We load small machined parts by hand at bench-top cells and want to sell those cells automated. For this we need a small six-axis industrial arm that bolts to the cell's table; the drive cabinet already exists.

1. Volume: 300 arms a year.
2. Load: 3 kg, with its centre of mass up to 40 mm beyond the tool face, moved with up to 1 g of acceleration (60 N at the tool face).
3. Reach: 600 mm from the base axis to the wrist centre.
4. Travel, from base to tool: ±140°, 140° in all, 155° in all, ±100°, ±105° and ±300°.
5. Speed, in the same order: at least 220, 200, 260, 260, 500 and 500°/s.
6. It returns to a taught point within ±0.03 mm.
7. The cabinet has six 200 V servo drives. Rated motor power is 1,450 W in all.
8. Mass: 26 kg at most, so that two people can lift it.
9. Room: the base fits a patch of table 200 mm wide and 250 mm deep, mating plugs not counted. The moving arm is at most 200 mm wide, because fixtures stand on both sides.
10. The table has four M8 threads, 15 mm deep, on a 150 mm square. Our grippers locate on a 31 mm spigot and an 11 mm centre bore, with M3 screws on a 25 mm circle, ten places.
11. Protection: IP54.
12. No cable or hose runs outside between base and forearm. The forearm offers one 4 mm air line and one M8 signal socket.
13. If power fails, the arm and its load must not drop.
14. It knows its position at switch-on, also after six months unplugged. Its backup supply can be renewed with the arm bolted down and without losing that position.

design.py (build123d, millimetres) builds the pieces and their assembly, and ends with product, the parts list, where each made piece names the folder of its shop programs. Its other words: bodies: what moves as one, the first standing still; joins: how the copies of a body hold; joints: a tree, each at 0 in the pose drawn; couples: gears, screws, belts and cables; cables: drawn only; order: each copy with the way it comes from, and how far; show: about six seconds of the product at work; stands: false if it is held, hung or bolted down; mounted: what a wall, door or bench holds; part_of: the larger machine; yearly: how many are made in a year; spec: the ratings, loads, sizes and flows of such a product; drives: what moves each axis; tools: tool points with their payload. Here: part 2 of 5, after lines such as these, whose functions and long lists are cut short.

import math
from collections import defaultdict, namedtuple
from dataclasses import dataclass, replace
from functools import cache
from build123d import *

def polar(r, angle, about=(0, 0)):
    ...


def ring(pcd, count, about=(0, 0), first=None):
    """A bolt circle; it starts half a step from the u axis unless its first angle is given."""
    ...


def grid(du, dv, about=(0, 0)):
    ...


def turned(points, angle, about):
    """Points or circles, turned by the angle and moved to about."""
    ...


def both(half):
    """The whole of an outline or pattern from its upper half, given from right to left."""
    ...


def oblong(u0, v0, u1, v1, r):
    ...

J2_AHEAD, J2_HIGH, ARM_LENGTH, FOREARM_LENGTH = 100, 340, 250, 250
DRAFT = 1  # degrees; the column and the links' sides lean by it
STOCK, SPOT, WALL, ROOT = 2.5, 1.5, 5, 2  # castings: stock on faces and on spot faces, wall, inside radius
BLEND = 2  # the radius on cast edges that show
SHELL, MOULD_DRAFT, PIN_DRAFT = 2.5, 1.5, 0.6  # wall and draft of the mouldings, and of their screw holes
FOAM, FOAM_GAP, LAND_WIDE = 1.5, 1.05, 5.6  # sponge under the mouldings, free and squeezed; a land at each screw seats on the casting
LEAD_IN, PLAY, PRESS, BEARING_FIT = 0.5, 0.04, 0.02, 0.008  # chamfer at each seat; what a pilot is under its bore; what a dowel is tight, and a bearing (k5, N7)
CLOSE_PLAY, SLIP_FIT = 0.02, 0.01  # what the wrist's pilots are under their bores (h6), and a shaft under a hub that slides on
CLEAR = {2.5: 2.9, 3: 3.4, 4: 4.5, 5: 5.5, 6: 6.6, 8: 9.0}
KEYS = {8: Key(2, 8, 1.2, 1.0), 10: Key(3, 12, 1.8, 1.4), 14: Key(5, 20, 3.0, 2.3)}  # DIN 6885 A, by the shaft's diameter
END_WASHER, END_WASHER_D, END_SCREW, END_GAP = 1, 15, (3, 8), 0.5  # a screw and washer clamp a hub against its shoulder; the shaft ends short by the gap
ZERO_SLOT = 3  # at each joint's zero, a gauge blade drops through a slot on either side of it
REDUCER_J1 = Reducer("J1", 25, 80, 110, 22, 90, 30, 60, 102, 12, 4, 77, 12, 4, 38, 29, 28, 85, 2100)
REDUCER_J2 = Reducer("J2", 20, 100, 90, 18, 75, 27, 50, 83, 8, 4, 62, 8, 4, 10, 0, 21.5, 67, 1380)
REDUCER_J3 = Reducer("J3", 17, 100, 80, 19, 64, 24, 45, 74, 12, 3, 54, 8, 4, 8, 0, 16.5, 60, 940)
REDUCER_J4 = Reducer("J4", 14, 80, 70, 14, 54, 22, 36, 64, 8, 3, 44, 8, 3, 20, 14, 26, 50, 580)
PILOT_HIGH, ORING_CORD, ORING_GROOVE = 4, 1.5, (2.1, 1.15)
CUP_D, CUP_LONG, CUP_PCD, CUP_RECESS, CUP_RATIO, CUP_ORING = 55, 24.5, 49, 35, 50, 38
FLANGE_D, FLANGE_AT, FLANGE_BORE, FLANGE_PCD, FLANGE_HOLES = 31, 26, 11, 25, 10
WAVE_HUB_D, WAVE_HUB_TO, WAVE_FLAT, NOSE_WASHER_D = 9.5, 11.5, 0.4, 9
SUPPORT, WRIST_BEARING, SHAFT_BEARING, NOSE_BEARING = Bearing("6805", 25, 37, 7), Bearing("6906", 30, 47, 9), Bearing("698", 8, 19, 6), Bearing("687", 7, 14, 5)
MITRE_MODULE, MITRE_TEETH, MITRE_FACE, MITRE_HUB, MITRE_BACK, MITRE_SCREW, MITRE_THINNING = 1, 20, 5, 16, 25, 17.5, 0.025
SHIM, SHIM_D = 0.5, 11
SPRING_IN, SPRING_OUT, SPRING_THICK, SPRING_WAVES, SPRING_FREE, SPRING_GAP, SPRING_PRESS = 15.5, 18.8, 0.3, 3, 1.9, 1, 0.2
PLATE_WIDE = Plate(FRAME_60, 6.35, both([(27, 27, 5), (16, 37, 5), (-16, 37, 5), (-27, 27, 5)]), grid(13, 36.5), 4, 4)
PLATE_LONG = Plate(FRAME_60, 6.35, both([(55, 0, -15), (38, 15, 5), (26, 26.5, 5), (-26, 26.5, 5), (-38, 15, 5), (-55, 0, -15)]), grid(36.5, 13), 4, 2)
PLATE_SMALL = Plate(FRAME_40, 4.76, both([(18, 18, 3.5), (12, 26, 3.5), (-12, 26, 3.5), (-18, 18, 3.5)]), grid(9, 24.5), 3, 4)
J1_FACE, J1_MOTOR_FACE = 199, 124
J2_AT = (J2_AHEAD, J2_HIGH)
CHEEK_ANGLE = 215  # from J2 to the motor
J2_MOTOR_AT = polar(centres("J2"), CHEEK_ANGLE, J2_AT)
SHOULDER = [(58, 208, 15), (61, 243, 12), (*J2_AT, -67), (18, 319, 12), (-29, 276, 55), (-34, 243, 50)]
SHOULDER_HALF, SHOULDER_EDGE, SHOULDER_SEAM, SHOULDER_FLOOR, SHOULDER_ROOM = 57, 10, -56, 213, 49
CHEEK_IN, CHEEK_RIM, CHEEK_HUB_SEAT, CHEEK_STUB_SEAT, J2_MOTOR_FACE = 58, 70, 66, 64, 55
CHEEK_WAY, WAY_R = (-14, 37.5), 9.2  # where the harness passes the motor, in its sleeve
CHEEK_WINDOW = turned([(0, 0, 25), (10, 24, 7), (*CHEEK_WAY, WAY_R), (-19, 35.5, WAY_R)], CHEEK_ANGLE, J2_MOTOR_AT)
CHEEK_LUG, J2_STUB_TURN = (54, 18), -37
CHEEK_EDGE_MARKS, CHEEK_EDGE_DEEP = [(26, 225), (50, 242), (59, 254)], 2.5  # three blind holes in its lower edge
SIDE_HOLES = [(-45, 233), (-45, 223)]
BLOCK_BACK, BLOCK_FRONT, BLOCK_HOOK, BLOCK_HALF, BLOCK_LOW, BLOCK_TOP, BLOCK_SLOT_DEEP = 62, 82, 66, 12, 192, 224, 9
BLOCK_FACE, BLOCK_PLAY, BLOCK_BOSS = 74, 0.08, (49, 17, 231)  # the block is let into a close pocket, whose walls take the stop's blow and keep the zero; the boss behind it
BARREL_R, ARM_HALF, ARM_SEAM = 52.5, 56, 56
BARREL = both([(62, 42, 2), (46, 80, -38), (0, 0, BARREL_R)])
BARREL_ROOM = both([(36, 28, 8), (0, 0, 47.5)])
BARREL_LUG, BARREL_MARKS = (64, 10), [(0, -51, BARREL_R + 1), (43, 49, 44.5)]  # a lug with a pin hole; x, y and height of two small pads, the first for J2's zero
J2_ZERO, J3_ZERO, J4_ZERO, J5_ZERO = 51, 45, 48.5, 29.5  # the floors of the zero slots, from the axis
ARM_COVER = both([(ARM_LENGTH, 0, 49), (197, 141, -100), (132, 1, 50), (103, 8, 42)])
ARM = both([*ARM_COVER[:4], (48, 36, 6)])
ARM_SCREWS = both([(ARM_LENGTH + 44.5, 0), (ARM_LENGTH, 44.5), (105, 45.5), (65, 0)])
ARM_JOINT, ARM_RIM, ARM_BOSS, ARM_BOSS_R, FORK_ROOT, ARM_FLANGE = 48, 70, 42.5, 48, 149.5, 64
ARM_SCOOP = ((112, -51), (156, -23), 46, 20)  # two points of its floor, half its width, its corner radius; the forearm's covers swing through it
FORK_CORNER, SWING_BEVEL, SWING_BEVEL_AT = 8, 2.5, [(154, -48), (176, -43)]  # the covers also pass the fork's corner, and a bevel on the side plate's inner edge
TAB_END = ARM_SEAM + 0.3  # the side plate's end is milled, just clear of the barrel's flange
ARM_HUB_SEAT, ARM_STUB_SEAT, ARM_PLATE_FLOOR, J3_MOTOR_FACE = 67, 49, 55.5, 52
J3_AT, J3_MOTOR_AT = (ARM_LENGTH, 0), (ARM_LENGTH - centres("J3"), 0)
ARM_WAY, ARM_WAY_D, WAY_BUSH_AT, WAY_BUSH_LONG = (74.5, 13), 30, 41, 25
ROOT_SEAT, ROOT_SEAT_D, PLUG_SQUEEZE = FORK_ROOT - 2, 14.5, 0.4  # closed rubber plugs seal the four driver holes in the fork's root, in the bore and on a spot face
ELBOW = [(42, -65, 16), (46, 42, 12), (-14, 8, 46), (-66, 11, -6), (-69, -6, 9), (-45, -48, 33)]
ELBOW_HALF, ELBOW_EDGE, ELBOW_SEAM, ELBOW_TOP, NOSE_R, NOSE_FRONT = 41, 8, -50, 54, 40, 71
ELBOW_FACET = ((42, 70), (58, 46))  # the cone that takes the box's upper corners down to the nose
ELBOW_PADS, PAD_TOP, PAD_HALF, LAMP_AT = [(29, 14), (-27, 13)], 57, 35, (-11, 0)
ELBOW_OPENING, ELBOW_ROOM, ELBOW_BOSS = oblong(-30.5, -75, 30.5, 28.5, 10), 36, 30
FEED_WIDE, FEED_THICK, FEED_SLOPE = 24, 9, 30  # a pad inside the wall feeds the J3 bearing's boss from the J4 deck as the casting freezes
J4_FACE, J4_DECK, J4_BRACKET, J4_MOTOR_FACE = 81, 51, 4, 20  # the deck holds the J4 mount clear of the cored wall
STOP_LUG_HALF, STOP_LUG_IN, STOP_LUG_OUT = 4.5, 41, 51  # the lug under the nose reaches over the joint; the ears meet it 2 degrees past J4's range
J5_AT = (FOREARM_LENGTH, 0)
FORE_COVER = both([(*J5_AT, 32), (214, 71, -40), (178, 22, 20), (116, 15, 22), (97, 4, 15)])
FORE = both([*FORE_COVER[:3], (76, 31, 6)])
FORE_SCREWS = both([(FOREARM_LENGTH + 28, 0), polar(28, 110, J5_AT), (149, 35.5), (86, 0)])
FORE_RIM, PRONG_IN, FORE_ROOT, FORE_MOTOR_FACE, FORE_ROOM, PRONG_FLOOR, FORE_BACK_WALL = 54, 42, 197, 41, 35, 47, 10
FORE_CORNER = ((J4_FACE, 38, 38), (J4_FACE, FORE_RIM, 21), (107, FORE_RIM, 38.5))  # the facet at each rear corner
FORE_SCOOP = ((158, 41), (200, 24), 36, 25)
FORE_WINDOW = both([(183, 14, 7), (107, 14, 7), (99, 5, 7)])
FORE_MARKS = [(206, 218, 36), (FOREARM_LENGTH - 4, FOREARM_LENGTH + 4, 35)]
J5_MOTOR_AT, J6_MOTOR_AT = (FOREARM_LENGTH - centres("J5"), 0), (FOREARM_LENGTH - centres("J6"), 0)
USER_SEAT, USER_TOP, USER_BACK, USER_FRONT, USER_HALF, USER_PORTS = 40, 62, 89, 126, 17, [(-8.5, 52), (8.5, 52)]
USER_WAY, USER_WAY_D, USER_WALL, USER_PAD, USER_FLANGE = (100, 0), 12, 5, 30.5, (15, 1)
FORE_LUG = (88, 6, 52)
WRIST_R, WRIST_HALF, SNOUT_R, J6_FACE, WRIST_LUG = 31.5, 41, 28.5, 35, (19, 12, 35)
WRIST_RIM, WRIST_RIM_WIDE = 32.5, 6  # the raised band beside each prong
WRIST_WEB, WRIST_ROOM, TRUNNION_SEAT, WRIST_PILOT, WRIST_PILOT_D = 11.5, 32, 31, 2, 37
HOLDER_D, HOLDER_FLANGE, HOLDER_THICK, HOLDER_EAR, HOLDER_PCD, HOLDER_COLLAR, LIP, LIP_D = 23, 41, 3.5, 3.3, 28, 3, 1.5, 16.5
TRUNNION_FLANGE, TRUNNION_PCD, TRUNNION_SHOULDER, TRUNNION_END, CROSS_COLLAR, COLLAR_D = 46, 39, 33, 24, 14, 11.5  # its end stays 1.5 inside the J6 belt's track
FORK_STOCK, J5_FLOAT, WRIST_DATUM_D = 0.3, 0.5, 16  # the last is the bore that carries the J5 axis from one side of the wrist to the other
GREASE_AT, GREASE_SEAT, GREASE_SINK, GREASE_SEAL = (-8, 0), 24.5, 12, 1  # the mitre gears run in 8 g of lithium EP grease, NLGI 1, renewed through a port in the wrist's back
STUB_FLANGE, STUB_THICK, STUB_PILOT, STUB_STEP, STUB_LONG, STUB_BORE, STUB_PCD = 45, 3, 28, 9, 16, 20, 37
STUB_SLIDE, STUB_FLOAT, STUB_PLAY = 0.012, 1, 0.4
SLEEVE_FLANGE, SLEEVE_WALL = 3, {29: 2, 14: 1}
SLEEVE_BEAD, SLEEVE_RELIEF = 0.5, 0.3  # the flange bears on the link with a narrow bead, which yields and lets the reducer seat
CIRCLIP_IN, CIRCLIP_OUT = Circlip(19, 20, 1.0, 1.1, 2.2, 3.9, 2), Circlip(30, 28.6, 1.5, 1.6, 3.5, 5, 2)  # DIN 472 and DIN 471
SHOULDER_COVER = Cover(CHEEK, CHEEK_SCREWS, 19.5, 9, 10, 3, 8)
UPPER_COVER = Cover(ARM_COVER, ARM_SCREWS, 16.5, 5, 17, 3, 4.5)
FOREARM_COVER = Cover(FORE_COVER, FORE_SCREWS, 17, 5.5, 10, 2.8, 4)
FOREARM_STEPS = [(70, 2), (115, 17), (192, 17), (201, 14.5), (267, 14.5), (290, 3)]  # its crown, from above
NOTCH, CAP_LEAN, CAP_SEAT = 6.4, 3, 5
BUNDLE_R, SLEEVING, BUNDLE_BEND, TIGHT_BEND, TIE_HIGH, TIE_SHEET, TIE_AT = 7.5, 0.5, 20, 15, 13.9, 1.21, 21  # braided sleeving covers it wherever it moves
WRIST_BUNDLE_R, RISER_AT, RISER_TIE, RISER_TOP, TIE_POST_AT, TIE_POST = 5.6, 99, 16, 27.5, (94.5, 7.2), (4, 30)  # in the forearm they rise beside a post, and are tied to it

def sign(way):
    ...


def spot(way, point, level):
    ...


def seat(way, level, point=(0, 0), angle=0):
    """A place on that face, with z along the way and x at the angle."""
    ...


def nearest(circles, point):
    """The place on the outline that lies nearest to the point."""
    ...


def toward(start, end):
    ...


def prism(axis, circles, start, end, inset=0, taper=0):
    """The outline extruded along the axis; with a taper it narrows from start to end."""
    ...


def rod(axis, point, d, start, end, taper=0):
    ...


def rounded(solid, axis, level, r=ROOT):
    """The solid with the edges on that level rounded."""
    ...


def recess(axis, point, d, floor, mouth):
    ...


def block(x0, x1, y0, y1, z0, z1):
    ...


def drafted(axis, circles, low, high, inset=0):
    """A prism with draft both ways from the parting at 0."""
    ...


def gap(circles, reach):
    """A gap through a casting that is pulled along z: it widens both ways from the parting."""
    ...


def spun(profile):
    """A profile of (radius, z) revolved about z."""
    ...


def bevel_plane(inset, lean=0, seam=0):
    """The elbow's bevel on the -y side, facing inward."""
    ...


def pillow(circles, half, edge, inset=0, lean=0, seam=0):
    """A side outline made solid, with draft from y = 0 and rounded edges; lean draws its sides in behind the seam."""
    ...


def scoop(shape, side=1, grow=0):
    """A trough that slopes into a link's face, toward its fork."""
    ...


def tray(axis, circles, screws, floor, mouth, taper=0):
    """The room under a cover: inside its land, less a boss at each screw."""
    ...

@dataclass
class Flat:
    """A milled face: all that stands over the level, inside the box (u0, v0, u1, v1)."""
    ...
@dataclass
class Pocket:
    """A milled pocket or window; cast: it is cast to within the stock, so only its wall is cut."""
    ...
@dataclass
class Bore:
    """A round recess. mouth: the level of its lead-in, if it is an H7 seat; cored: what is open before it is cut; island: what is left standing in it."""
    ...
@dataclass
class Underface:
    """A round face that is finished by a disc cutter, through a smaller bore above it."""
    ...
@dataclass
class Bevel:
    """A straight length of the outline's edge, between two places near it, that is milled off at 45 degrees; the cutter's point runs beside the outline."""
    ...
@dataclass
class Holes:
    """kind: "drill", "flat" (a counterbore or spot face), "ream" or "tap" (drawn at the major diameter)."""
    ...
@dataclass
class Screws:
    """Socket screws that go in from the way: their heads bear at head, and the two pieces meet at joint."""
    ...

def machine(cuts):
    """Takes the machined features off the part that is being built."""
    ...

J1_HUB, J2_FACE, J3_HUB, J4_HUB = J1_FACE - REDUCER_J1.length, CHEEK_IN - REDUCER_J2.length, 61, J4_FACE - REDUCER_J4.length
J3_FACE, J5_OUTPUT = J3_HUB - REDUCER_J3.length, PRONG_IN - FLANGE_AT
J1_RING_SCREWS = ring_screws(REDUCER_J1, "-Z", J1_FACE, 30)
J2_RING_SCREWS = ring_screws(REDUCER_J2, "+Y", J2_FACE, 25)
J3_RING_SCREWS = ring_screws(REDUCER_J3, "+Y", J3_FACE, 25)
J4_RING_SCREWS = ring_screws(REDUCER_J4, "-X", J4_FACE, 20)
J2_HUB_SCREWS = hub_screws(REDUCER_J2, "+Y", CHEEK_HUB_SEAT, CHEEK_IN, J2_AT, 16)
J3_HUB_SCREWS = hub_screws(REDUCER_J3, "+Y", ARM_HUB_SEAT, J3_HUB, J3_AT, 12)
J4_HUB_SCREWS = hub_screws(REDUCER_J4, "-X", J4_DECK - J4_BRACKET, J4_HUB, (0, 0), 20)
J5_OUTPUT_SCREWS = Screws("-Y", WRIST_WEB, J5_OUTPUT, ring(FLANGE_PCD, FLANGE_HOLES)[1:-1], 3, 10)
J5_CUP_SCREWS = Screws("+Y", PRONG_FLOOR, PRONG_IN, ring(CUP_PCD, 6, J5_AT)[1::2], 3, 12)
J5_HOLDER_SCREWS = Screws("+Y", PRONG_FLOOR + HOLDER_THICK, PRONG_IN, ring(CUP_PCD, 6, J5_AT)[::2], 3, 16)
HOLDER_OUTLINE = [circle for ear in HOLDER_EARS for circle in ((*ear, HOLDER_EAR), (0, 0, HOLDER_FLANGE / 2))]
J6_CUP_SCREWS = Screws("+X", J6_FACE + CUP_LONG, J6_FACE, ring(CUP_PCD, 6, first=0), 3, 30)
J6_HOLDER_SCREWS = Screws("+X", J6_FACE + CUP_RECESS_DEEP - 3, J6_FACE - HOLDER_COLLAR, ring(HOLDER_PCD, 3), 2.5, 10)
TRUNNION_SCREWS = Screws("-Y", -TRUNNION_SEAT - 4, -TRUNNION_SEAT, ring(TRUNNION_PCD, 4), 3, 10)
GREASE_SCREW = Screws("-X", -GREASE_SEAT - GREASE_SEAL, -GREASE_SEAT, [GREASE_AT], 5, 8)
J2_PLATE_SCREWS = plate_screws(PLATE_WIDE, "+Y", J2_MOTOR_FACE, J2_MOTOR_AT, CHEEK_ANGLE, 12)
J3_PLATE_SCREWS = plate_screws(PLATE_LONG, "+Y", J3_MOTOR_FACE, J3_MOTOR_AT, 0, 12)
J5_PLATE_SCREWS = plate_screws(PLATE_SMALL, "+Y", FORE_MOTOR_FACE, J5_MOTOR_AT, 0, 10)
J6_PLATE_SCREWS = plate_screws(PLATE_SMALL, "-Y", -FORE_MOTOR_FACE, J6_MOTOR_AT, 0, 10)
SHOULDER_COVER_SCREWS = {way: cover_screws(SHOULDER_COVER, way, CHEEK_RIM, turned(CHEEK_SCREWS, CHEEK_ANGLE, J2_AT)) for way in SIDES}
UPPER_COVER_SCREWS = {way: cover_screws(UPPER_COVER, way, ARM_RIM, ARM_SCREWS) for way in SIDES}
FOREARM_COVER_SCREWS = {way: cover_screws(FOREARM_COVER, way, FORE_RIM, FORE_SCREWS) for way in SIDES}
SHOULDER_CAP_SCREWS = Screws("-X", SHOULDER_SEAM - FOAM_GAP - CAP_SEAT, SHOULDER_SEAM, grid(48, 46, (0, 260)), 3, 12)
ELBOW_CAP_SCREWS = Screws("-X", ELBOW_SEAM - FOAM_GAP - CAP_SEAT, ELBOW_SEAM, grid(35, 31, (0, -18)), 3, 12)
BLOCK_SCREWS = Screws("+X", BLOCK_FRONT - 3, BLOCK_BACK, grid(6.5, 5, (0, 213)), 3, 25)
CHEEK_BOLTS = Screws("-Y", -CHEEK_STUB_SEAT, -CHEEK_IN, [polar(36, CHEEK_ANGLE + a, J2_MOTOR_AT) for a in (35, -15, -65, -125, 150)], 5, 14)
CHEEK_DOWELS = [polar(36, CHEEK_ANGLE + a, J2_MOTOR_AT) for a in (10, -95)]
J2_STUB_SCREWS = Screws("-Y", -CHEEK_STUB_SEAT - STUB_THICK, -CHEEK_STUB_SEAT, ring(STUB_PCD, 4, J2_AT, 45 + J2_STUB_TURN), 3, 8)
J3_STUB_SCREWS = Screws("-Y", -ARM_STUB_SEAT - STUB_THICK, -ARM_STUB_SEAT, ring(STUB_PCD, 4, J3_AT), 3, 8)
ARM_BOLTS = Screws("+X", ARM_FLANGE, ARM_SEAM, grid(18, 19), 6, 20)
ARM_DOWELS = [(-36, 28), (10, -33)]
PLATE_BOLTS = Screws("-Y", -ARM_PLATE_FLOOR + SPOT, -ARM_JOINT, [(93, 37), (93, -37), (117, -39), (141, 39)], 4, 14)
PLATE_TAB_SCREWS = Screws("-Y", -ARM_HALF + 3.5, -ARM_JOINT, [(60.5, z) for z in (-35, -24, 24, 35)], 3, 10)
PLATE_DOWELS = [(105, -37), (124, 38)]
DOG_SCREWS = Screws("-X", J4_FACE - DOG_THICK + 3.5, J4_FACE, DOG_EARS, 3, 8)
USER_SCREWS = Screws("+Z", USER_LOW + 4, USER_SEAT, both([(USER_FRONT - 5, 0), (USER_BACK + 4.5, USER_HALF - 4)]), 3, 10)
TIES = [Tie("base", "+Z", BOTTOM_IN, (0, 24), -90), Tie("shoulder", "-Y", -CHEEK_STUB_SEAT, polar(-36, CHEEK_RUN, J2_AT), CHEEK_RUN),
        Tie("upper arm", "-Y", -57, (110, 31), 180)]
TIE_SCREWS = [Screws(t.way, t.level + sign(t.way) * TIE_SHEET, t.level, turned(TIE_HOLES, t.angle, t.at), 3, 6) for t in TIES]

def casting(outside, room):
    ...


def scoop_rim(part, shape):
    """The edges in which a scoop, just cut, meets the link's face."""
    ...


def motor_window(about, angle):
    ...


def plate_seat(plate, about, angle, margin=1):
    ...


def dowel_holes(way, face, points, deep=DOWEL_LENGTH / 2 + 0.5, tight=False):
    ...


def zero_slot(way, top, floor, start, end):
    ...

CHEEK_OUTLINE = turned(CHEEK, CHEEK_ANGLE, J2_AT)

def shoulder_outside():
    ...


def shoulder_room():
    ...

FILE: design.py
SHOULDER_CUTS = [
    Flat("-Y", -CHEEK_IN, (-50, 218, 66, 334)),
    Pocket("-Y", -CHEEK_IN, -SHOULDER_ROOM + 0.5, CHEEK_WINDOW), CHEEK_BOLTS.tapped(CHEEK_IN - SHOULDER_ROOM), dowel_holes("-Y", -CHEEK_IN, CHEEK_DOWELS, tight=True),
    Holes("-Y", -SHOULDER_HALF, -SHOULDER_HALF + 4.5, SIDE_HOLES, 3, "tap"),
    Bore("-Y", CHEEK_IN - SPOT - 0.5, CHEEK_IN, J2_AT, REDUCER_J2.hub_d + 7),
    Bore("-Y", CHEEK_IN, CHEEK_HUB_SEAT + SPOT + 0.5, J2_AT, REDUCER_J2.pilot, mouth=CHEEK_IN),
    Flat("+Y", CHEEK_RIM, (-50, 218, 155, 395)),
    Bore("+Y", CHEEK_HUB_SEAT + SPOT + 0.5, CHEEK_HUB_SEAT, J2_AT, REDUCER_J2.hub_pcd + 10, cored=48),
    Pocket("+Y", CHEEK_RIM, J2_MOTOR_FACE, plate_seat(PLATE_WIDE, J2_MOTOR_AT, CHEEK_ANGLE, 1.5)),
    Pocket("+Y", J2_MOTOR_FACE, SHOULDER_ROOM - 0.5, motor_window(J2_MOTOR_AT, CHEEK_ANGLE)),
    J2_HUB_SCREWS.clear(), J2_PLATE_SCREWS.tapped(J2_MOTOR_FACE - SHOULDER_ROOM), SHOULDER_COVER_SCREWS["+Y"].tapped(),
    Flat("-Z", J1_FACE, (-62, -60, 76, 60)),
    Bore("-Z", J1_FACE, SHOULDER_FLOOR + 0.5, (0, 0), 44),
    Bore("-Z", J1_FACE, J1_FACE + PILOT_HIGH + SLEEVE_FLANGE, (0, 0), REDUCER_J1.pilot, mouth=J1_FACE, cored=44), J1_RING_SCREWS.tapped(),
    Flat("-X", SHOULDER_SEAM, (-60, 195, 60, 330)), SHOULDER_CAP_SCREWS.tapped(),
    Pocket("+X", BLOCK_FACE, BLOCK_BACK, oblong(-BLOCK_HALF - BLOCK_PLAY / 2, BLOCK_LOW, BLOCK_HALF + BLOCK_PLAY / 2, BLOCK_TOP + 0.5, 2.5)), BLOCK_SCREWS.tapped()]


@cache
def make_shoulder():
    with BuildPart() as part:
        add(casting(shoulder_outside(), shoulder_room()))
        machine(SHOULDER_CUTS)
    return part.part


@cache
def cheek_outside():
    reach, wide = CHEEK_LUG
    with BuildPart() as part:
        add(prism("Y", CHEEK_OUTLINE, -CHEEK_IN + STOCK, -CHEEK_RIM - STOCK, taper=DRAFT))
        add(prism("Y", oblong(J2_AHEAD + 47, J2_HIGH - wide / 2, J2_AHEAD + reach, J2_HIGH + wide / 2, 1.5), -CHEEK_IN + STOCK, -CHEEK_RIM + 0.5, taper=DRAFT))
        add(tray("Y", CHEEK_OUTLINE, SHOULDER_COVER_SCREWS["-Y"].points, -CHEEK_STUB_SEAT - SPOT, -CHEEK_RIM - STOCK, 2), mode=Mode.SUBTRACT)
    return part.part


def tie_seat(tie):
    return Pocket(tie.way, tie.level + sign(tie.way) * (SPOT + 0.5), tie.level, turned(oblong(-TIE_AT - 8, -11, -TIE_AT + 12, 11, 4), tie.angle, tie.at))


CHEEK_CUTS = [
    Flat("+Y", -CHEEK_IN, (-50, 218, 158, 395)), dowel_holes("+Y", -CHEEK_IN, CHEEK_DOWELS, 9),
    Flat("-Y", -CHEEK_RIM, (-50, 218, 158, 395)),
    Pocket("-Y", -CHEEK_RIM, -CHEEK_IN + 0.5, CHEEK_WINDOW),
    Bore("-Y", -CHEEK_STUB_SEAT - SPOT - 0.5, -CHEEK_STUB_SEAT, J2_AT, STUB_FLANGE + 2),
    Bore("-Y", -CHEEK_STUB_SEAT, -CHEEK_IN + 0.5, J2_AT, STUB_PILOT, mouth=-CHEEK_STUB_SEAT), tie_seat(TIES[1]),
    CHEEK_BOLTS.sunk(-CHEEK_STUB_SEAT - SPOT - 0.5), CHEEK_BOLTS.clear(flip=True),
    J2_STUB_SCREWS.tapped(6), TIE_SCREWS[1].tapped(6), SHOULDER_COVER_SCREWS["-Y"].tapped(),
    zero_slot("-Y", -CHEEK_RIM + 0.5, -CHEEK_IN + 0.2, *(polar(J2_ZERO + ZERO_SLOT / 2 + out, 0, J2_AT) for out in (0, 6)))]


def cheek_edge_holes():
    """Each mouth, with z square to the edge and outward."""
    ends = [[nearest([(u, v, r + grow) for u, v, r in CHEEK_OUTLINE], p) for grow in (0, 5)] for p in CHEEK_EDGE_MARKS]
    return [Location(Plane(spot("Y", mouth, -CHEEK_STUB_SEAT), z_dir=spot("Y", polar(1, toward(mouth, out)), 0))) for mouth, out in ends]


@cache
def make_cheek():
    with BuildPart() as part:
        add(cheek_outside())
        machine(CHEEK_CUTS)
        add([at * rod("Z", (0, 0), 4, -CHEEK_EDGE_DEEP, 1) for at in cheek_edge_holes()], mode=Mode.SUBTRACT)
    return part.part


@cache
def barrel_outside():
    reach, wide = BARREL_LUG
    with BuildPart() as part:
        add(prism("Y", BARREL, -ARM_HALF - 5, ARM_HALF + 5))
        add(drafted("Z", oblong(-70, -ARM_HALF - STOCK, ARM_SEAM + STOCK, ARM_HALF + STOCK, 0), -60, 60), mode=Mode.INTERSECT)
        add(drafted("Z", oblong(-reach, ARM_HALF - 1 - wide, -BARREL_R + 3, ARM_HALF - 1, 2), -2, wide - 1))
        add([prism("Z", oblong(x - 4, y - 4, x + 4, y + 4, 1.5), 4 - high, -high, taper=5) for x, y, high in BARREL_MARKS])
    return part.part


@cache
def barrel_room():
    room = prism("Y", BARREL_ROOM, -ARM_HALF + 11, J2_FACE - 8)
    with BuildPart() as part:
        add(room.fillet(2.5, room.edges().group_by(Axis.Y)[0] + room.edges().group_by(Axis.Y)[-1]))
        add(rod("Y", (0, 0), SUPPORT.d - 9, -ARM_HALF - STOCK - 1, 0))
        add(rod("Y", (0, 0), REDUCER_J2.pilot - 2 * STOCK, 0, ARM_HALF))
        add(recess("Y", (0, 0), REDUCER_J2.d - 3, J2_FACE + STOCK, ARM_HALF + STOCK + 1))
    return part.part


BARREL_CUTS = [
    Flat("+Y", ARM_HALF, (-66, -56, 62, 56)),
    Bore("+Y", ARM_HALF, J2_FACE, (0, 0), REDUCER_J2.d + 2, cored=44),
    Bore("+Y", J2_FACE, J2_FACE - 8.5, (0, 0), REDUCER_J2.pilot, mouth=J2_FACE, cored=44), J2_RING_SCREWS.tapped(8),
    Holes("+Y", ARM_HALF - 0.5, ARM_HALF - 2 - BARREL_LUG[1], [(-BARREL_R - 6, 3.5)], 3),
    Flat("-Y", -ARM_HALF, (-64, -56, 62, 56)),
    Bore("-Y", -ARM_HALF, -ARM_HALF + 11.5, (0, 0), SUPPORT.d - 4, cored=27),
    Bore("-Y", -ARM_HALF, -ARM_HALF + 1 + SUPPORT.wide, (0, 0), SUPPORT.d - BEARING_FIT, mouth=-ARM_HALF, cored=33),
    zero_slot("-Y", -ARM_HALF, -ARM_HALF + 10, (0, -J2_ZERO - ZERO_SLOT / 2), (0, -J2_ZERO - 8)),
    Flat("+X", ARM_SEAM, (-60, -47, 60, 47)),
    Bore("+X", ARM_SEAM, 43, (0, 0), ARM_WAY_D), ARM_BOLTS.tapped(13), dowel_holes("+X", ARM_SEAM, ARM_DOWELS, tight=True)]


@cache
def make_barrel():
    with BuildPart() as part:
        add(casting(barrel_outside(), barrel_room()))
        machine(BARREL_CUTS)
    return part.part


@cache
def upper_arm_outside():
    def between(y0, y1):
        return drafted("Z", oblong(ARM_SEAM - STOCK, y0, 320, y1, 0), -60, 60)
    fork = gap(oblong(FORK_ROOT, -90, 340, ARM_JOINT, FORK_CORNER), 60)
    with BuildPart() as part:
        add(prism("Y", ARM, -60, 60) & between(-ARM_JOINT - STOCK, ARM_HALF))
        add(prism("Y", ARM_COVER, 50, 80) & between(0, ARM_RIM + STOCK))
        add(scoop(ARM_SCOOP), mode=Mode.SUBTRACT)
        fillet(scoop_rim(part, ARM_SCOOP), BLEND)
        add(fork, mode=Mode.SUBTRACT)
        fillet([e for e in part.edges(Select.NEW) if e.center().Y > -ARM_JOINT - 1], BLEND - 0.5)
        add(rod("Y", J3_AT, 2 * ARM_BOSS_R, 30, ARM_JOINT + 3) & between(ARM_BOSS - STOCK, 60))
    return part.part


@cache
def upper_arm_room():
    low, high = ARM_FLANGE + SPOT, FORK_ROOT - WALL
    under_cover = tray("Y", ARM_COVER, ARM_SCREWS, J3_MOTOR_FACE + SPOT, ARM_RIM + STOCK + 1)
    hub = rod("Y", J3_AT, 2 * ARM_BOSS_R - 3, J3_MOTOR_FACE, ARM_HUB_SEAT + SPOT)
    with BuildPart() as part:
        add(prism("Y", ARM, -ARM_JOINT + 11, J3_MOTOR_FACE - 7, WALL))
        add(prism("Z", oblong(low, -ARM_JOINT + 11, high, J3_MOTOR_FACE - 7, 3), -60, 60), mode=Mode.INTERSECT)
        add(scoop(ARM_SCOOP, grow=WALL), mode=Mode.SUBTRACT)
        add(prism("Y", ARM_OPENING, -ARM_JOINT - STOCK - 1, -ARM_JOINT + 15))
        add(prism("Y", motor_window(J3_MOTOR_AT, 180), 30, ARM_HALF, STOCK))
        add(under_cover - hub)
        add(recess("Y", J3_AT, REDUCER_J3.d - 3, J3_HUB - STOCK, ARM_BOSS - STOCK - 1))
        add(rod("Y", J3_AT, REDUCER_J3.pilot - 2 * STOCK, ARM_HALF, ARM_RIM))
    return part.part


ARM_OPENING = both([(135, 22, 9), (75.5, 22, 9.5)])
UPPER_ARM_CUTS = [
    Flat("+Y", ARM_RIM, (56, -54, 302, 54)),
    Pocket("+Y", J3_MOTOR_FACE + SPOT + 0.5, J3_MOTOR_FACE, plate_seat(PLATE_LONG, J3_MOTOR_AT, 0, 1.2)),
    Pocket("+Y", J3_MOTOR_FACE + SPOT + 0.5, J3_MOTOR_FACE - 7.5, motor_window(J3_MOTOR_AT, 180), cast=True),
    Bore("+Y", ARM_HUB_SEAT + SPOT + 0.5, ARM_HUB_SEAT, J3_AT, REDUCER_J3.hub_pcd + 10, cored=39),
    J3_HUB_SCREWS.clear(), J3_PLATE_SCREWS.tapped(7), UPPER_COVER_SCREWS["+Y"].tapped(),
    Flat("-Y", -ARM_JOINT, (50, -55, 158, 55)), PLATE_BOLTS.tapped(), PLATE_TAB_SCREWS.tapped(), dowel_holes("-Y", -ARM_JOINT, PLATE_DOWELS, tight=True),
    Bore("-Y", ARM_BOSS - STOCK - 0.5, ARM_BOSS, J3_AT, 2 * ARM_BOSS_R + 2, cored=76),
    Bore("-Y", ARM_BOSS, J3_HUB, J3_AT, REDUCER_J3.d + 2, cored=39),
    Bore("-Y", J3_HUB, ARM_HUB_SEAT + 0.5, J3_AT, REDUCER_J3.pilot, mouth=J3_HUB, cored=39),
    Flat("-X", ARM_SEAM, (-54, -47, 60, 47)),
    Bore("-X", ARM_SEAM, ARM_FLANGE + SPOT + 0.5, (0, 0), ARM_WAY_D + 0.5), ARM_BOLTS.clear(flip=True), dowel_holes("-X", ARM_SEAM, ARM_DOWELS),
    Holes("+X", FORK_ROOT + 1, ROOT_SEAT, ARM_BOLTS.points, ROOT_SEAT_D, "flat"), ARM_BOLTS.sunk(FORK_ROOT + 1)]


@cache
def make_upper_arm():
    with BuildPart() as part:
        add(casting(upper_arm_outside(), upper_arm_room()))
        machine(UPPER_ARM_CUTS)
    return part.part


@cache
def side_plate_outside():
    inner = -ARM_JOINT - 0.5
    under_cover = tray("Y", ARM_COVER, ARM_SCREWS, -ARM_PLATE_FLOOR, -ARM_RIM - STOCK, 2)
    with BuildPart() as part:
        add(prism("Y", ARM_COVER, inner, -ARM_RIM - STOCK, taper=DRAFT))
        add(prism("Y", SIDE_PLATE_TAB, inner, -ARM_HALF, taper=DRAFT))
        add(prism("Y", SIDE_PLATE_LAND, inner, -ARM_JOINT + 2, taper=5))
        add(rod("Y", J3_AT, 2 * ARM_BOSS_R, inner, -ARM_BOSS + STOCK, 2))
        add(under_cover, mode=Mode.SUBTRACT)
        add(rod("Y", J3_AT, 76, -ARM_PLATE_FLOOR, -ARM_STUB_SEAT - SPOT, 20), mode=Mode.SUBTRACT)
        add(prism("Y", turned(oblong(-TIE_AT - 5, -9, -TIE_AT + 5, 9, 3), TIES[2].angle, TIES[2].at), -ARM_STUB_SEAT, TIES[2].level - SPOT, taper=2))
    return part.part


SIDE_PLATE_TAB = both([(104, 30, 19), (TAB_END - STOCK + 2.2, 40, 2.2)])
SIDE_PLATE_LAND = both([(140, 36, 13.5), (104, 30, 18.6), (TAB_END - STOCK + 2.4, 39.8, 2)])
SIDE_PLATE_WINDOW = [(*J3_MOTOR_AT, 25), (*ARM_WAY, WAY_R), (100, -24, 6.5), (125, -24, 6.5)]
SIDE_PLATE_CUTS = [
    Flat("+Y", -ARM_BOSS, (198, -52, 302, 52)), Flat("+Y", -ARM_JOINT, (52, -54, 158, 54)), dowel_holes("+Y", -ARM_JOINT, PLATE_DOWELS, 9),
    Pocket("+Y", -ARM_JOINT, -ARM_HALF - 0.5, oblong(TAB_END - 20, -54, TAB_END, 54, 9.8), cast=True), Bevel("+Y", -ARM_JOINT - 0.5, SWING_BEVEL, ARM_COVER, SWING_BEVEL_AT),
    Pocket("+Y", -ARM_JOINT, -ARM_JOINT - 2, motor_window(J3_MOTOR_AT, 180)),  # clears the J3 brake
    zero_slot("+Y", -ARM_BOSS, -ARM_JOINT, *(polar(J3_ZERO + ZERO_SLOT / 2 + out, 0, J3_AT) for out in (0, 6))),
    Flat("-Y", -ARM_RIM, (56, -54, 302, 54)),
    Pocket("-Y", -ARM_RIM, -ARM_JOINT + 0.5, SIDE_PLATE_WINDOW),
    Bore("-Y", -ARM_STUB_SEAT - SPOT - 0.5, -ARM_STUB_SEAT, J3_AT, STUB_FLANGE + 2),
    Bore("-Y", -ARM_STUB_SEAT, -ARM_BOSS + 0.5, J3_AT, STUB_PILOT, mouth=-ARM_STUB_SEAT), tie_seat(TIES[2]),
    PLATE_BOLTS.sunk(-ARM_PLATE_FLOOR - ROOT), PLATE_BOLTS.clear(flip=True), PLATE_TAB_SCREWS.sunk(-ARM_RIM), PLATE_TAB_SCREWS.clear(flip=True),
    J3_STUB_SCREWS.tapped(6.5), TIE_SCREWS[2].tapped(), UPPER_COVER_SCREWS["-Y"].tapped()]


@cache
def make_side_plate():
    with BuildPart() as part:
        add(side_plate_outside())
        machine(SIDE_PLATE_CUTS)
    return part.part


@cache
def elbow_outside():
    (x0, r0), (x1, r1) = ELBOW_FACET
    facet = Rot(0, 90, 0) * spun([(r0, x0), (r1, x1), (r1, x1 + 20), (r0, x1 + 20)]) & block(0, 90, -80, 80, 0, 90)
    nose = Rot(0, 90, 0) * spun([(0, 50), (NOSE_R + 0.5, 50), (NOSE_R, NOSE_FRONT + STOCK + 1), (0, NOSE_FRONT + STOCK + 1)])
    with BuildPart() as part:
        add(pillow(ELBOW, ELBOW_HALF, ELBOW_EDGE))
        add(facet, mode=Mode.SUBTRACT)
        fillet(part.edges(Select.NEW), BLEND)
        add(nose)
        fillet(part.edges(Select.NEW), BLEND)
        add(drafted("Y", oblong(40, NOSE_R - 6, NOSE_FRONT - 1, ELBOW_TOP - 2.5, 2), -11, 11))  # the J4 zero lug
        for x, long in ELBOW_PADS:
            add(drafted("Y", oblong(x - long / 2, ELBOW_TOP - 8, x + long / 2, PAD_TOP, 2.5), -PAD_HALF, PAD_HALF))
        add(drafted("Y", oblong(ELBOW_SEAM - STOCK, -100, NOSE_FRONT + STOCK, 100, 0), -60, 60), mode=Mode.INTERSECT)
        add(drafted("Y", oblong(52, -STOP_LUG_OUT, J4_FACE - 2, -NOSE_R + 1, 2), -STOP_LUG_HALF, STOP_LUG_HALF))
    return part.part


@cache
def elbow_room():
    (x0, r0), (x1, r1) = ELBOW_FACET
    facet = Rot(0, 90, 0) * spun([(r0, x0 - 7), (r1, x1 - 7), (r1, x1 + 20), (r0, x1 + 20)]) & block(0, 90, -80, 80, 0, 90)
    room = prism("Y", [(41, -64, 12), (41, 37, 12), (-12, 17, 32), (-37, -70, 6.5)], -ELBOW_ROOM, ELBOW_ROOM, 0.5)
    pad = prism("Y", oblong(0, -FEED_WIDE / 2, NOSE_FRONT, FEED_WIDE / 2, 8), -ELBOW_ROOM, FEED_THICK - ELBOW_HALF, taper=FEED_SLOPE)
    with BuildPart() as part:
        add(room.fillet(3, room.edges().group_by(Axis.Y)[0] + room.edges().group_by(Axis.Y)[-1]))
        add(rounded(pad, "Y", FEED_THICK - ELBOW_HALF), mode=Mode.SUBTRACT)
        fillet(part.edges(Select.NEW), ROOT)
        add(facet, mode=Mode.SUBTRACT)
        for plane in (bevel_plane(WALL), Plane(Rot(0, 0, 180) * bevel_plane(WALL).location)):
            split(bisect_by=plane)
        add(rod("Y", (0, 0), REDUCER_J3.d + 5, ELBOW_BOSS, ELBOW_HALF), mode=Mode.SUBTRACT)
        add(rod("Y", (0, 0), SUPPORT.d + 12, -ELBOW_BOSS, -ELBOW_HALF), mode=Mode.SUBTRACT)
        add(rod("X", (0, 0), REDUCER_J4.hub_d - 1, J4_DECK - SPOT, J4_DECK + 3), mode=Mode.SUBTRACT)
        add([rod("X", p, 9, ELBOW_SEAM, ELBOW_SEAM + 12) for p in ELBOW_CAP_SCREWS.points], mode=Mode.SUBTRACT)
        add(prism("X", ELBOW_OPENING, ELBOW_SEAM - STOCK - 1, ELBOW_SEAM + 20, 2))
        add(rod("X", (0, 0), REDUCER_J4.pilot - 2 * STOCK, 40, NOSE_FRONT))
        add(recess("X", (0, 0), REDUCER_J4.d - 3, J4_HUB + STOCK, NOSE_FRONT + STOCK + 1))
    return part.part

ELBOW_CUTS = [
    Bore("+Y", ELBOW_HALF + 0.5, J3_FACE, (0, 0), REDUCER_J3.d + 1),
    Bore("+Y", J3_FACE, ELBOW_BOSS - 0.5, (0, 0), REDUCER_J3.pilot, mouth=J3_FACE), J3_RING_SCREWS.tapped(J3_FACE - ELBOW_BOSS),
    Bore("-Y", -ELBOW_HALF - 0.5, -ELBOW_BOSS + 0.5, (0, 0), SUPPORT.d - 4),
    Bore("-Y", -ELBOW_HALF - 0.5, -ARM_STUB_SEAT + STUB_LONG, (0, 0), SUPPORT.d - BEARING_FIT, mouth=-ELBOW_HALF, cored=33),
    zero_slot("-Y", -ELBOW_HALF, -ELBOW_HALF + 3, (0, J3_ZERO + ZERO_SLOT / 2), (0, ELBOW_TOP + 3)),
    Bore("+X", J4_FACE - 1.5, NOSE_FRONT, (0, 0), 2 * STOP_LUG_IN, cored=REDUCER_J4.d - 3),
    Bore("+X", NOSE_FRONT, J4_HUB, (0, 0), REDUCER_J4.d + 2, cored=30),
    Bore("+X", J4_HUB, J4_DECK - SPOT - 0.5, (0, 0), REDUCER_J4.pilot, mouth=J4_HUB, cored=30),
    replace(J4_HUB_SCREWS, head=J4_DECK - SPOT).clear(flip=True),
    Flat("-X", ELBOW_SEAM, (-44, -84, 44, 42)), Pocket("-X", ELBOW_SEAM, ELBOW_SEAM + 21, ELBOW_OPENING, cast=True),
    Bore("-X", J4_DECK - SPOT - 0.5, J4_DECK, (0, 0), REDUCER_J4.hub_d + 1, cored=34), ELBOW_CAP_SCREWS.tapped(),
    Holes("+Z", ELBOW_TOP + 1, ELBOW_TOP - 0.5, [LAMP_AT], 12, "flat"), Holes("+Z", ELBOW_TOP - 0.5, ELBOW_TOP - 9.5, [LAMP_AT], 8, "tap"),
    zero_slot("+Z", ELBOW_TOP - 2, J4_ZERO, (NOSE_FRONT - 7, 0), (NOSE_FRONT + 2, 0)),
    Holes("+Z", PAD_TOP, PAD_TOP - 5, [(x, y) for x, _ in ELBOW_PADS for y in (-27, 27)], 4, "tap")]


@cache
def make_elbow():
    with BuildPart() as part:
        add(casting(elbow_outside(), elbow_room()))
        machine(ELBOW_CUTS)
    return part.part


@cache
def forearm_outside():
    facets = []
    for y, z in grid(1, 1):
        a, b, c = (Vector(p[0], y * p[1], z * p[2]) for p in FORE_CORNER)
        facets.append(Plane(a, z_dir=(b - a).cross(c - a) * -y * z))
    with BuildPart() as part:
        add(prism("Y", FORE, -60, 60))
        add(drafted("Z", oblong(J4_FACE - STOCK, -FORE_RIM - STOCK, 300, FORE_RIM + STOCK, 0), -50, 50), mode=Mode.INTERSECT)
        for plane in facets:
            split(bisect_by=plane, keep=Keep.TOP if plane.z_dir.X > 0 else Keep.BOTTOM)
        add([scoop(FORE_SCOOP, side) for side in (1, -1)], mode=Mode.SUBTRACT)
        fillet(scoop_rim(part, FORE_SCOOP), BLEND)
        add(gap(oblong(FORE_ROOT, -PRONG_IN + STOCK, 320, PRONG_IN - STOCK, 9), 50), mode=Mode.SUBTRACT)
        fillet(part.edges(Select.NEW), BLEND - 0.5)
        add(prism("Z", oblong(USER_BACK - 0.5, -USER_HALF - 1, USER_FRONT + 1, USER_HALF + 1, 4), 34, USER_SEAT + SPOT, taper=2))
        add(prism("Z", oblong(J4_FACE - STOCK + 0.7, -FORE_LUG[1], FORE_LUG[0] + 2, FORE_LUG[1], 2), 34, FORE_LUG[2], taper=2))  # the J4 zero lug
        for x0, x1, z in FORE_MARKS:
            add(prism("Z", oblong(x0, -FORE_RIM + 2, x1, -PRONG_IN - 2, 1.5), 29, z, taper=2))
    return part.part


@cache
def forearm_room():
    low, high, mouth = J4_FACE + FORE_BACK_WALL, FORE_ROOT - WALL, FORE_RIM + STOCK + 1
    trays = []
    for side in (1, -1):
        web = block(high + 1, 300, 0, side * (PRONG_FLOOR + SPOT), -50, 50)
        trays.append(tray("Y", FORE_COVER, FORE_SCREWS, side * (FORE_MOTOR_FACE + SPOT), side * mouth) - web)
    with BuildPart() as part:
        add(prism("Y", FORE, -FORE_ROOM, FORE_ROOM, 4.5))
        add(prism("Z", oblong(low, -FORE_ROOM, high, FORE_ROOM, 3), -50, 50), mode=Mode.INTERSECT)
        add([scoop(FORE_SCOOP, side, 4.5) for side in (1, -1)], mode=Mode.SUBTRACT)
        add(prism("Z", oblong(J4_FACE, -USER_HALF - 1, USER_FRONT + 1, USER_HALF + 1, 4), USER_SEAT, USER_PAD, taper=DRAFT), mode=Mode.SUBTRACT)
        add(prism("Y", FORE_WINDOW, -PRONG_FLOOR, PRONG_FLOOR, 2))
        add(trays)
        add(rod("Y", J5_AT, 58, -PRONG_IN, -mouth), mode=Mode.SUBTRACT)
    return part.part


FOREARM_CUTS = [
    *(cut for way, motor, screws in (("+Y", J5_MOTOR_AT, J5_PLATE_SCREWS), ("-Y", J6_MOTOR_AT, J6_PLATE_SCREWS)) for cut in (
        Flat(way, sign(way) * FORE_RIM, (76, -45, 286, 45)),
        Pocket(way, sign(way) * (FORE_MOTOR_FACE + SPOT + ROOT), sign(way) * FORE_MOTOR_FACE, plate_seat(PLATE_SMALL, motor, 0)),
        Pocket(way, sign(way) * (FORE_MOTOR_FACE + SPOT + 0.5), sign(way) * (FORE_ROOM - 0.5), FORE_WINDOW, cast=True),
        screws.tapped(FORE_MOTOR_FACE - FORE_ROOM), FOREARM_COVER_SCREWS[way].tapped())),
    Pocket("+Y", FORE_RIM, PRONG_FLOOR, turned([(u, v, r + 0.5) for u, v, r in HOLDER_OUTLINE], 0, J5_AT)),
    Bore("+Y", PRONG_FLOOR + SPOT + 0.5, PRONG_IN - STOCK - 0.5, J5_AT, CUP_RECESS + J5_FLOAT),
    J5_CUP_SCREWS.sunk(FORE_RIM), J5_CUP_SCREWS.clear(), replace(J5_HOLDER_SCREWS, head=PRONG_FLOOR).clear(),
    Flat("-X", J4_FACE, (-58, -42, 58, 55)),
    Bore("-X", J4_FACE, J4_FACE + FORE_BACK_WALL + 0.5, (0, 0), 24),
    Bore("-X", J4_FACE, J4_FACE + PILOT_HIGH + SLEEVE_FLANGE, (0, 0), REDUCER_J4.pilot, mouth=J4_FACE, cored=24), J4_RING_SCREWS.tapped(), DOG_SCREWS.tapped(),
    Pocket("+Z", 34, -34, oblong(FORE_ROOT + 10, -PRONG_IN, 296, PRONG_IN - FORK_STOCK, 8), cast=True),
    Pocket("+Z", FORE_LUG[2] + 0.5, USER_SEAT, oblong(FORE_LUG[0], -USER_HALF - 9, USER_FRONT + 6, USER_HALF + 9, 8)),
    Holes("+Z", USER_SEAT, USER_PAD - 1, [USER_WAY], USER_WAY_D), Bore("+Z", USER_SEAT, USER_SEAT - USER_FLANGE[1], USER_WAY, USER_FLANGE[0] + 0.5), USER_SCREWS.tapped(),
    Holes("+Z", USER_SEAT, USER_PAD - 1, [TIE_POST_AT], TIE_POST[0] - PRESS, "ream"),
    zero_slot("+Z", FORE_LUG[2] + 0.5, J4_ZERO, (J4_FACE - 3, 0), (FORE_LUG[0] + 3, 0)),
    zero_slot("+Z", FORE_MARKS[1][2] + 0.5, J5_ZERO, (FOREARM_LENGTH, -FORE_RIM + 4), (FOREARM_LENGTH, -PRONG_IN + 2))]
J5_SEATS = [Bore("-Y", -FORE_RIM, -PRONG_IN + 0.5, J5_AT, WRIST_BEARING.d, mouth=-FORE_RIM), Underface("-Y", PRONG_IN - FORK_STOCK - 0.5, PRONG_IN, J5_AT, CUP_D + 2)]


@cache
def make_forearm():
    with BuildPart() as part:
        add(casting(forearm_outside(), forearm_room()))
        machine([*FOREARM_CUTS, *J5_SEATS])
    return part.part


@cache
def wrist_outside():
    back, half, top = WRIST_LUG
    band = [(WRIST_R, WRIST_HALF - WRIST_RIM_WIDE - 1.5), (WRIST_RIM, WRIST_HALF - WRIST_RIM_WIDE), (WRIST_RIM, 50)]
    with BuildPart() as part:
        add(seat("+Y", 0, angle=180) * spun([(0, -50), *((r, -y) for r, y in reversed(band)), *band, (0, 50)]))
        add(rod("X", (0, 0), 2 * SNOUT_R, 0, J6_FACE + 10))
        fillet(part.edges().filter_by(GeomType.BSPLINE), 4)
        add(prism("Z", oblong(back, -half, J6_FACE + 6, half, 2), 18, top, taper=2))  # the J6 zero lug
        add(drafted("Z", oblong(-40, -WRIST_HALF - STOCK, J6_FACE + STOCK, WRIST_HALF + STOCK, 0), -40, 40), mode=Mode.INTERSECT)
    return part.part


@cache
def wrist_room():
    reach = WRIST_HALF + STOCK + 1
    with BuildPart() as part:
        add(recess("Y", (0, 0), WRIST_ROOM - 4, WRIST_WEB - 2, -reach))
        add(recess("Y", (0, 0), TRUNNION_FLANGE - 3, -TRUNNION_SEAT - 2, -reach))
        add(rod("Y", (0, 0), 13, 0, reach))
        add(recess("Y", (0, 0), CUP_D - 2, J5_OUTPUT + WRIST_PILOT + SPOT, reach))
    return part.part


WRIST_CUTS = [
    Flat("+Y", WRIST_HALF, (-35, -36, 40, 38)),
    Bore("+Y", WRIST_HALF, J5_OUTPUT + WRIST_PILOT, (0, 0), CUP_D + 2, cored=12),
    Bore("+Y", J5_OUTPUT + WRIST_PILOT, J5_OUTPUT + 1, (0, 0), CUP_D + 2, island=WRIST_PILOT_D),
    Bore("+Y", J5_OUTPUT + WRIST_PILOT, J5_OUTPUT, (0, 0), FLANGE_D, mouth=J5_OUTPUT + WRIST_PILOT, cored=12), J5_OUTPUT_SCREWS.clear(flip=True),
    Bore("+Y", J5_OUTPUT, WRIST_WEB - 2.5, (0, 0), WRIST_DATUM_D, mouth=J5_OUTPUT, cored=12),
    Holes("-X", -WRIST_R - 0.5, -GREASE_SEAT, [GREASE_AT], GREASE_SINK, "flat"), GREASE_SCREW.tapped(GREASE_SEAT - WRIST_ROOM / 2 + 1),
    Flat("-Y", -WRIST_HALF, (-35, -36, 40, 38)), zero_slot("-Y", -WRIST_HALF, -WRIST_HALF + 6, (0, J5_ZERO + ZERO_SLOT / 2), (0, WRIST_RIM + 3)),
    Bore("-Y", -WRIST_HALF, -TRUNNION_SEAT, (0, 0), TRUNNION_FLANGE + 1, cored=27),
    Bore("-Y", -TRUNNION_SEAT, WRIST_WEB, (0, 0), WRIST_ROOM, mouth=-TRUNNION_SEAT, cored=12), TRUNNION_SCREWS.tapped(),
    Flat("+X", J6_FACE, (-36, -34, 36, 38)),
    Bore("+X", J6_FACE, 9, (0, 0), HOLDER_D + 0.5),
    Bore("+X", J6_FACE, J6_FACE - HOLDER_COLLAR, (0, 0), CUP_RECESS, mouth=J6_FACE, cored=HOLDER_D), J6_CUP_SCREWS.tapped(), J6_HOLDER_SCREWS.tapped(),
    zero_slot("+X", J6_FACE, WRIST_LUG[0] + 6, (0, WRIST_LUG[2] - 1.5), (0, WRIST_LUG[2] + 3))]  # a gauge reaches from it to the pin hole in the flange


@cache
def make_wrist():
    with BuildPart() as part:
        add(casting(wrist_outside(), wrist_room()))
        machine(WRIST_CUTS)
    return part.part


# ======== Mouldings: each is its skin less its room ========
def notch(axis, point, angle, start, end, grow=0):
    """The open pocket in which a screw's head lies, wider at its mouth (start)."""
    r = NOTCH / 2 + 0.2 + grow
    return prism(axis, [(*point, r), (*polar(12, angle, point), r + 1)], start, end, taper=DRAFT)


def cover_form(cover, inset):
    """The cover's solid form, that far inside its skin: an upright wall, a bevel and a flat crown."""
    lean, slope = math.tan(math.radians(MOULD_DRAFT)), math.atan2(cover.bevel, cover.high - cover.wall)
    knee = cover.wall - inset * math.tan(slope / 2)
    with BuildPart() as part:
        add(prism("Z", cover.outline, 0, knee, inset, MOULD_DRAFT))
        add(prism("Z", cover.outline, knee, cover.high - inset, inset + lean * knee, math.degrees(slope)))
        fillet([e for e in part.edges() if e.bounding_box().size.Z < 0.01 and e.center().Z > 1], max(cover.edge - inset, 1))
        if cover is FOREARM_COVER:
            crown = [(x, z - inset * 1.06, 0) for x, z in reversed(FOREARM_STEPS)]
            crown = [(x, z + (0.02 if z > cover.high - inset - 1 else 0), r) for x, z, r in crown]
            add(prism("Y", [(crown[0][0], -5, 0), *crown, (crown[-1][0], -5, 0)], -60, 60), mode=Mode.INTERSECT)
    return part.part


def screw_ways(cover):
    """Each screw, with the direction to the nearest edge."""
    return [(p, toward(p, nearest(cover.outline, p))) for p in cover.screws]


def cap_ways(screws):
    return [(p, 0 if p[0] > 0 else 180) for p in screws.points]


def land(point, angle, grow=0):
    """From a screw out over the edge."""
    return [(*p, LAND_WIDE / 2 + grow) for p in (point, polar(12, angle, point))]


def cover_halves(cover):
    ways = screw_ways(cover)
    with BuildPart() as skin:
        add(cover_form(cover, 0))
        add([notch("Z", p, a, cover.high + 1, cover.seat) for p, a in ways], mode=Mode.SUBTRACT)
        add([prism("Z", land(p, a), 0, -FOAM_GAP, taper=MOULD_DRAFT) & prism("Z", cover.outline, 0, -FOAM_GAP, taper=MOULD_DRAFT) for p, a in ways])
    with BuildPart() as room:
        add(cover_form(cover, SHELL))
        add([notch("Z", p, a, cover.high + 1, -1, 1.8) for p, a in ways], mode=Mode.SUBTRACT)
        add([rod("Z", p, CLEAR[3] + 0.2, -FOAM_GAP, cover.seat, PIN_DRAFT) for p in cover.screws])
    return skin.part, room.part


def cap_halves(circles, half, edge, screws):
    behind = block(screws.joint - 60, screws.joint, -80, 80, -120, 400)
    ways, inside = cap_ways(screws), block(screws.joint, screws.joint + FOAM_GAP, -half + 0.05, half - 0.05, -120, 400)
    with BuildPart() as skin:
        add(pillow(circles, half, edge, 0, CAP_LEAN, screws.joint) & behind)
        add([notch("X", p, a, screws.joint - 32, screws.joint - CAP_SEAT) for p, a in ways], mode=Mode.SUBTRACT)
        add([prism("X", land(p, a), screws.joint, screws.joint + FOAM_GAP, taper=MOULD_DRAFT) & inside for p, a in ways])
    with BuildPart() as room:
        add(pillow(circles, half, edge - SHELL, SHELL, CAP_LEAN, screws.joint) & behind)
        add([notch("X", p, a, screws.joint - 32, screws.joint + 1, 2) for p, a in ways], mode=Mode.SUBTRACT)
        add([rod("X", p, CLEAR[3] + 0.2, screws.joint + FOAM_GAP, screws.joint - CAP_SEAT, PIN_DRAFT) for p in screws.points])
    return skin.part, room.part


SHOULDER_CAP = (SHOULDER, SHOULDER_HALF, SHOULDER_EDGE, SHOULDER_CAP_SCREWS)
ELBOW_CAP = (ELBOW, ELBOW_HALF, ELBOW_EDGE, ELBOW_CAP_SCREWS)


def moulding(skin, room):
    with BuildPart() as part:
        add(skin)
        add(room, mode=Mode.SUBTRACT)
    return part.part


@cache
def make_shoulder_cover():
    return moulding(*cover_halves(SHOULDER_COVER))


@cache
def make_upper_arm_cover():
    return moulding(*cover_halves(UPPER_COVER))


@cache
def make_forearm_cover():
    return moulding(*cover_halves(FOREARM_COVER))


@cache
def make_shoulder_cap():
    return moulding(*cap_halves(*SHOULDER_CAP))


@cache
def make_elbow_cap():
    return moulding(*cap_halves(*ELBOW_CAP))


# ======== Turned pieces: profiles of (radius, z, chamfer) ========
def chamfered(profile):
    out = []
    for before, (r, z, *size), after in zip(profile[-1:] + profile, profile, profile[1:] + profile[:1]):
        for other in (before, after) if size else ():
            share = size[0] / math.dist((r, z), other[:2])
            out.append((r + (other[0] - r) * share, z + (other[1] - z) * share))
        out += [] if size else [(r, z)]
    return out


def pilot(d, play=PLAY):
    return (d - play) / 2


def journal(bearing):
    return (bearing.bore + BEARING_FIT) / 2


Groove = namedtuple("Groove", "d z wide inside")
Turned = namedtuple("Turned", "profile grooves cuts", defaults=((), ()))


def turned_piece(piece):
    grooves = [spun([(r0, g.z), (r1, g.z), (r1, g.z + g.wide), (r0, g.z + g.wide)]) for g in piece.grooves
               for r0, r1 in [(g.d / 2 - 1, g.d / 2) if g.inside else (g.d / 2, g.d / 2 + 1)]]
    with BuildPart() as part:
        add(spun(chamfered(piece.profile)))
        if grooves:
            add(grooves, mode=Mode.SUBTRACT)
        if piece.cuts:
            machine(piece.cuts)
    return part.part


def sleeve(reducer):
    """Its flange is shut in between the reducer's pilot and the link; the tube keeps the harness off the input shaft."""
    outer, back, end = reducer.bore / 2 - 0.4, -PILOT_HIGH - SLEEVE_FLANGE, reducer.length + reducer.reach + 2
    inner, flange = outer - SLEEVE_WALL[reducer.bore], reducer.pilot / 2 - 0.1
    bead, floor = flange - LEAD_IN - SLEEVE_BEAD, back + SLEEVE_RELIEF
    return Turned([(inner, floor, 2.2), (bead - SLEEVE_RELIEF, floor), (bead, back), (flange, back, LEAD_IN), (flange, -PILOT_HIGH), (outer, -PILOT_HIGH), (outer, end, 0.3), (inner, end, 0.3)])


def shaft_flat(d, start, end):
    return Pocket("+X", d / 2 + 0.5, d / 2 - WAVE_FLAT, oblong(-12, start, 12, end, 3.3))


def key_outline(d, middle, grow=0):
    key = KEYS[d]
    return [(0, middle + side * (key.long - key.wide) / 2, key.wide / 2 + grow) for side in (1, -1)]


def key_top(d):
    return d / 2 - KEYS[d].in_shaft + KEYS[d].wide


def key_seat(d, middle):
    return Pocket("+X", d / 2 + 0.5, d / 2 - KEYS[d].in_shaft, key_outline(d, middle))


def keyway(d, low, high):
    return block(0, d / 2 + KEYS[d].in_hub, -KEYS[d].wide / 2, KEYS[d].wide / 2, low, high)


def end_screw(end):
    """In a shaft's end, at that z."""
    return Screws("+Z", end + END_GAP + END_WASHER, end, [(0, 0)], *END_SCREW)


# The shafts turn, so their rings are tight (k5): each is pressed on by its inner ring, up to a collar. The outer rings then slide into H7 seats.
RACE, SHAFT_D = SHAFT_BEARING.d / 2, SHAFT_BEARING.bore
SLEEVE_J1, SLEEVE_J4 = sleeve(REDUCER_J1), sleeve(REDUCER_J4)
STUB_NECK, STUB_JOURNAL = (STUB_PILOT - STUB_PLAY) / 2, (SUPPORT.bore - STUB_SLIDE) / 2
STUB = Turned([(STUB_BORE / 2, -STUB_THICK, LEAD_IN), (STUB_FLANGE / 2, -STUB_THICK, 0.3), (STUB_FLANGE / 2, 0), (STUB_NECK, 0), (STUB_NECK, STUB_STEP - STUB_FLOAT, 0.3),
               (STUB_JOURNAL, STUB_STEP - STUB_FLOAT), (STUB_JOURNAL, STUB_LONG, LEAD_IN), (STUB_BORE / 2, STUB_LONG, LEAD_IN)],
              cuts=[Holes("-Z", -STUB_THICK, 1, ring(STUB_PCD, 4), CLEAR[3])])
# The wrist's trunnion, z outward from its seat: it runs in the prong's bearing and carries the cross shaft's two.
# The spring lies on its lip and pushes the shaft outward, against the circlip.
CROSS_INNER, TRUNNION_JOURNAL = MITRE_BACK + SHIM - TRUNNION_SEAT, PRONG_IN - TRUNNION_SEAT
CROSS_OUTER, CROSS_LIP, TRUNNION_PILOT = CROSS_INNER + 2 * SHAFT_BEARING.wide + CROSS_COLLAR, CROSS_INNER - SPRING_GAP, pilot(WRIST_ROOM, CLOSE_PLAY)
TRUNNION = Turned([(LIP_D / 2, CROSS_LIP - LIP), (TRUNNION_PILOT, CROSS_LIP - LIP, LEAD_IN), (TRUNNION_PILOT, 0), (TRUNNION_FLANGE / 2, 0), (TRUNNION_FLANGE / 2, 4),
                   (TRUNNION_SHOULDER / 2, 4), (TRUNNION_SHOULDER / 2, TRUNNION_JOURNAL), (journal(WRIST_BEARING), TRUNNION_JOURNAL), (journal(WRIST_BEARING), TRUNNION_END, 0.3),
                   (RACE, TRUNNION_END, 0.3), (RACE, CROSS_LIP), (LIP_D / 2, CROSS_LIP)],
                  [Groove(CIRCLIP_OUT.groove, TRUNNION_JOURNAL + WRIST_BEARING.wide, CIRCLIP_OUT.wide, False),
                   Groove(CIRCLIP_IN.groove, CROSS_OUTER + CIRCLIP_IN.thick - CIRCLIP_IN.wide, CIRCLIP_IN.wide, True)],
                  [Holes("-Z", 0, 5, TRUNNION_SCREWS.points, CLEAR[3])])
OVERHANG, KEY_OUT, JOURNAL_R, HUB_SEAT_R = 13, 8, journal(SHAFT_BEARING), pilot(SHAFT_D, SLIP_FIT)  # from a bearing to the shaft's end, and to the middle of its key


def shaft_end(face, out):
    """From the end to the collar: the seat on which a gear or pulley slides, a ramp, and the journal of the bearing whose outer face lies there."""
    end, collar = face + out * OVERHANG, face - out * SHAFT_BEARING.wide
    return [(0, end), (HUB_SEAT_R, end, LEAD_IN), (HUB_SEAT_R, face + out * SHIM), (JOURNAL_R, face), (JOURNAL_R, collar), (COLLAR_D / 2, collar)]


CROSS_KEYS = (CROSS_INNER - KEY_OUT, CROSS_OUTER + KEY_OUT)
CROSS_SHAFT = Turned([*shaft_end(CROSS_INNER, -1), *reversed(shaft_end(CROSS_OUTER, 1))], cuts=[key_seat(SHAFT_D, z) for z in CROSS_KEYS])
# These three stand on the back of a flat reducer, z toward its output. The wave generator runs between two bearings: a 698 in the holder, and a 687 in the
# reducer's own output, which is the shaft's stop. The end screw draws the 687 on, and clamps it and the wave generator, on its flat, against the collar.
RACE_BACK = MITRE_BACK + SHIM - J6_FACE
